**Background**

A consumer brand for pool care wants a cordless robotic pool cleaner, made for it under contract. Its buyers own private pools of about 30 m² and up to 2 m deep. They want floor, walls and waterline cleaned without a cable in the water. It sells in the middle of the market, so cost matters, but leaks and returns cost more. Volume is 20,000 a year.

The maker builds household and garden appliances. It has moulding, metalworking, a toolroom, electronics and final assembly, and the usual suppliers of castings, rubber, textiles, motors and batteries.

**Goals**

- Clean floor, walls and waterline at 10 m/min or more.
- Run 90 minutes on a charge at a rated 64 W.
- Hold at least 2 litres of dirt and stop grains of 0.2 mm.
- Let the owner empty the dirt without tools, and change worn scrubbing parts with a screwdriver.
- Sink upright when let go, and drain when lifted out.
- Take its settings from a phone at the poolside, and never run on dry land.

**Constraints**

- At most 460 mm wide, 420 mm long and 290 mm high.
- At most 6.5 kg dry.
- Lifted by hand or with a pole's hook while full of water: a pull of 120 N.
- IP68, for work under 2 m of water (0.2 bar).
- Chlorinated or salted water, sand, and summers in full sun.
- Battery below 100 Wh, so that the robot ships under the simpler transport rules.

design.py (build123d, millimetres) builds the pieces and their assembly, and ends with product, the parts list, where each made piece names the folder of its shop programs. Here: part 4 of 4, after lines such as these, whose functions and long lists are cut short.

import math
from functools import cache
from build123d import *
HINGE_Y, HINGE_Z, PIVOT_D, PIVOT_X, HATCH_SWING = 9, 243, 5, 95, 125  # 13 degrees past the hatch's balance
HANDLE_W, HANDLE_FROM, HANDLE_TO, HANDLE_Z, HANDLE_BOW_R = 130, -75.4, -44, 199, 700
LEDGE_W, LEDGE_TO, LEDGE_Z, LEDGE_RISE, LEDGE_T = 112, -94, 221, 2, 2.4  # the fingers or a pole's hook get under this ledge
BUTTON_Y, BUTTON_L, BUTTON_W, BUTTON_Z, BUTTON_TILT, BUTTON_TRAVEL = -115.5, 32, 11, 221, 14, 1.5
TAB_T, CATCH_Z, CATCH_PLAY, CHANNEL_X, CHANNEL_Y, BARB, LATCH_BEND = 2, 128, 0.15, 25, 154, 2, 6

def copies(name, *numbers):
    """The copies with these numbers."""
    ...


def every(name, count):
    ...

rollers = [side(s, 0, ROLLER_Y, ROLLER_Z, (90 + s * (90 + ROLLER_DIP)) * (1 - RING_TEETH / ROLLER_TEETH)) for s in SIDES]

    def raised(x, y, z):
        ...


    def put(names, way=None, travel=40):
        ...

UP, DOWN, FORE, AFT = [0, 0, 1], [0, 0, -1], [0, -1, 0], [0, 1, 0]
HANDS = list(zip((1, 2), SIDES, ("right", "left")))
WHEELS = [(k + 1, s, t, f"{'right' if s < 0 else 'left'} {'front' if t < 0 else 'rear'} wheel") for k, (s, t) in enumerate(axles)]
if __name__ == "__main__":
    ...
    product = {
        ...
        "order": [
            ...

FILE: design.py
            *[{"group": f"{hand} roller", "steps": [
                put(f"Roller core-{k}"), put(f"Finned sleeve-{k}", list(Plane(rollers[k - 1]).x_dir), 60), put(f"Centre disc-{k}", [-s, 0, 0]), put(f"Roller hub-{k}", [s, 0, 0]), put(f"Climbing ring-{k}", [s, 0, 0], 80)]} for k, s, hand in HANDS],
            {"group": "roller", "steps": [put("Centre support-1"), *[put(f"@{hand} roller", [s, 0, 0]) for k, s, hand in HANDS]]},
            *[{"group": f"{hand} guard", "steps": [
                put(f"Gear guard-{k}"), put(copies("Stub axle", 2 * k - 1, 2 * k), [-s, 0, 0], 60), put(copies("Gear bush", 2 * k - 1, 2 * k), [s, 0, 0])]} for k, s, hand in HANDS],
            *[{"group": name, "steps": [
                put(f"Wheel-{k}"), put(f"Wheel bush-{2 * k - 1}", [-s, 0, 0]), put(f"Wheel bush-{2 * k}", [s, 0, 0]), put(f"Tyre-{k}", [s, 0, 0])]} for k, s, t, name in WHEELS],
            put("Tub-1"), *[put(f"@{hand} door", AFT) for k, s, hand in HANDS], *[put(f"@tail roller {k}", DOWN) for k in (1, 2, 3)],
            put("Collar gasket-1", UP, 150), put("@sealed unit", UP, 180), put(every("Mount screw", 4), DOWN, 60),
            *[step for k, s, hand in HANDS for step in (
                put(f"@{hand} guard", [s, 0, 0]), put(copies("Guard screw", *range(6 * k - 5, 6 * k + 1)), [s, 0, 0]),
                put(f"Pinion-{k}", [s, 0, 0], 60), put(f"Pinion cover-{k}", [s, 0, 0]),
                put([f"Pinion screw-{k}", *copies("Pinion cover screw", 2 * k - 1, 2 * k)], [s, 0, 0], 70))],
            *[put([f"{lead} plug-1", f"{lead} ring-1"], UP) for lead in ("Switch lead", "Charge lead")],  # threaded through the frame with their switch and socket
            put("@top", UP, 240), put(every("Frame screw", 4), DOWN, 160),
            put("@roller", DOWN, 130), put(every("Support screw", 2), FORE, 70),
            *[put(f"{name}-{k}", [s, 0, 0], 70) for k, s, hand in HANDS for name in ("Roller gear", "Roller screw")],
            *[step for k, s, t, name in WHEELS for step in (
                put(f"@{name}", [s, 0, 0]), put(f"Wheel washer-{k}", [s, 0, 0]), put(f"Wheel screw-{k}", [s, 0, 0]), put(f"Wheel cover-{k}", [s, 0, 0]))],
        ],
        "show": [
            {"move": {"button": -BUTTON_TRAVEL}, "seconds": 0.2},
            {"move": {"button": 0}, "seconds": 0.2},
            {"move": {"roll": 400, "pump": 2160, "intake flap": 60}, "seconds": 2.5, "steady": True},
            {"move": {"roll": 150, "pump": 3600}, "seconds": 1.5, "steady": True},
            {"move": {"latch": LATCH_BEND, "intake flap": 0}, "seconds": 0.2},
            {"move": {"hatch": HATCH_SWING, "right drain door": 35, "left drain door": 35}, "seconds": 1},
            {"move": {"filter": 130}, "seconds": 1},
        ],
        "spec": {
            "size": [415, 375, 248], "grams": 5000, "volts": 11.1, "watts": 64, "ip": 68, "run_hours": 1.5,
            "loads": [{"on": "Console-1", "newtons": 120, "way": UP, "at": raised(0, HANDLE_FROM - 6, LEDGE_Z)},  # lifted by the handle while still full of water
                      {"in": "Motor box-1", "bar": 0.2}],  # under 2 m of water, which presses from outside
        },
    }
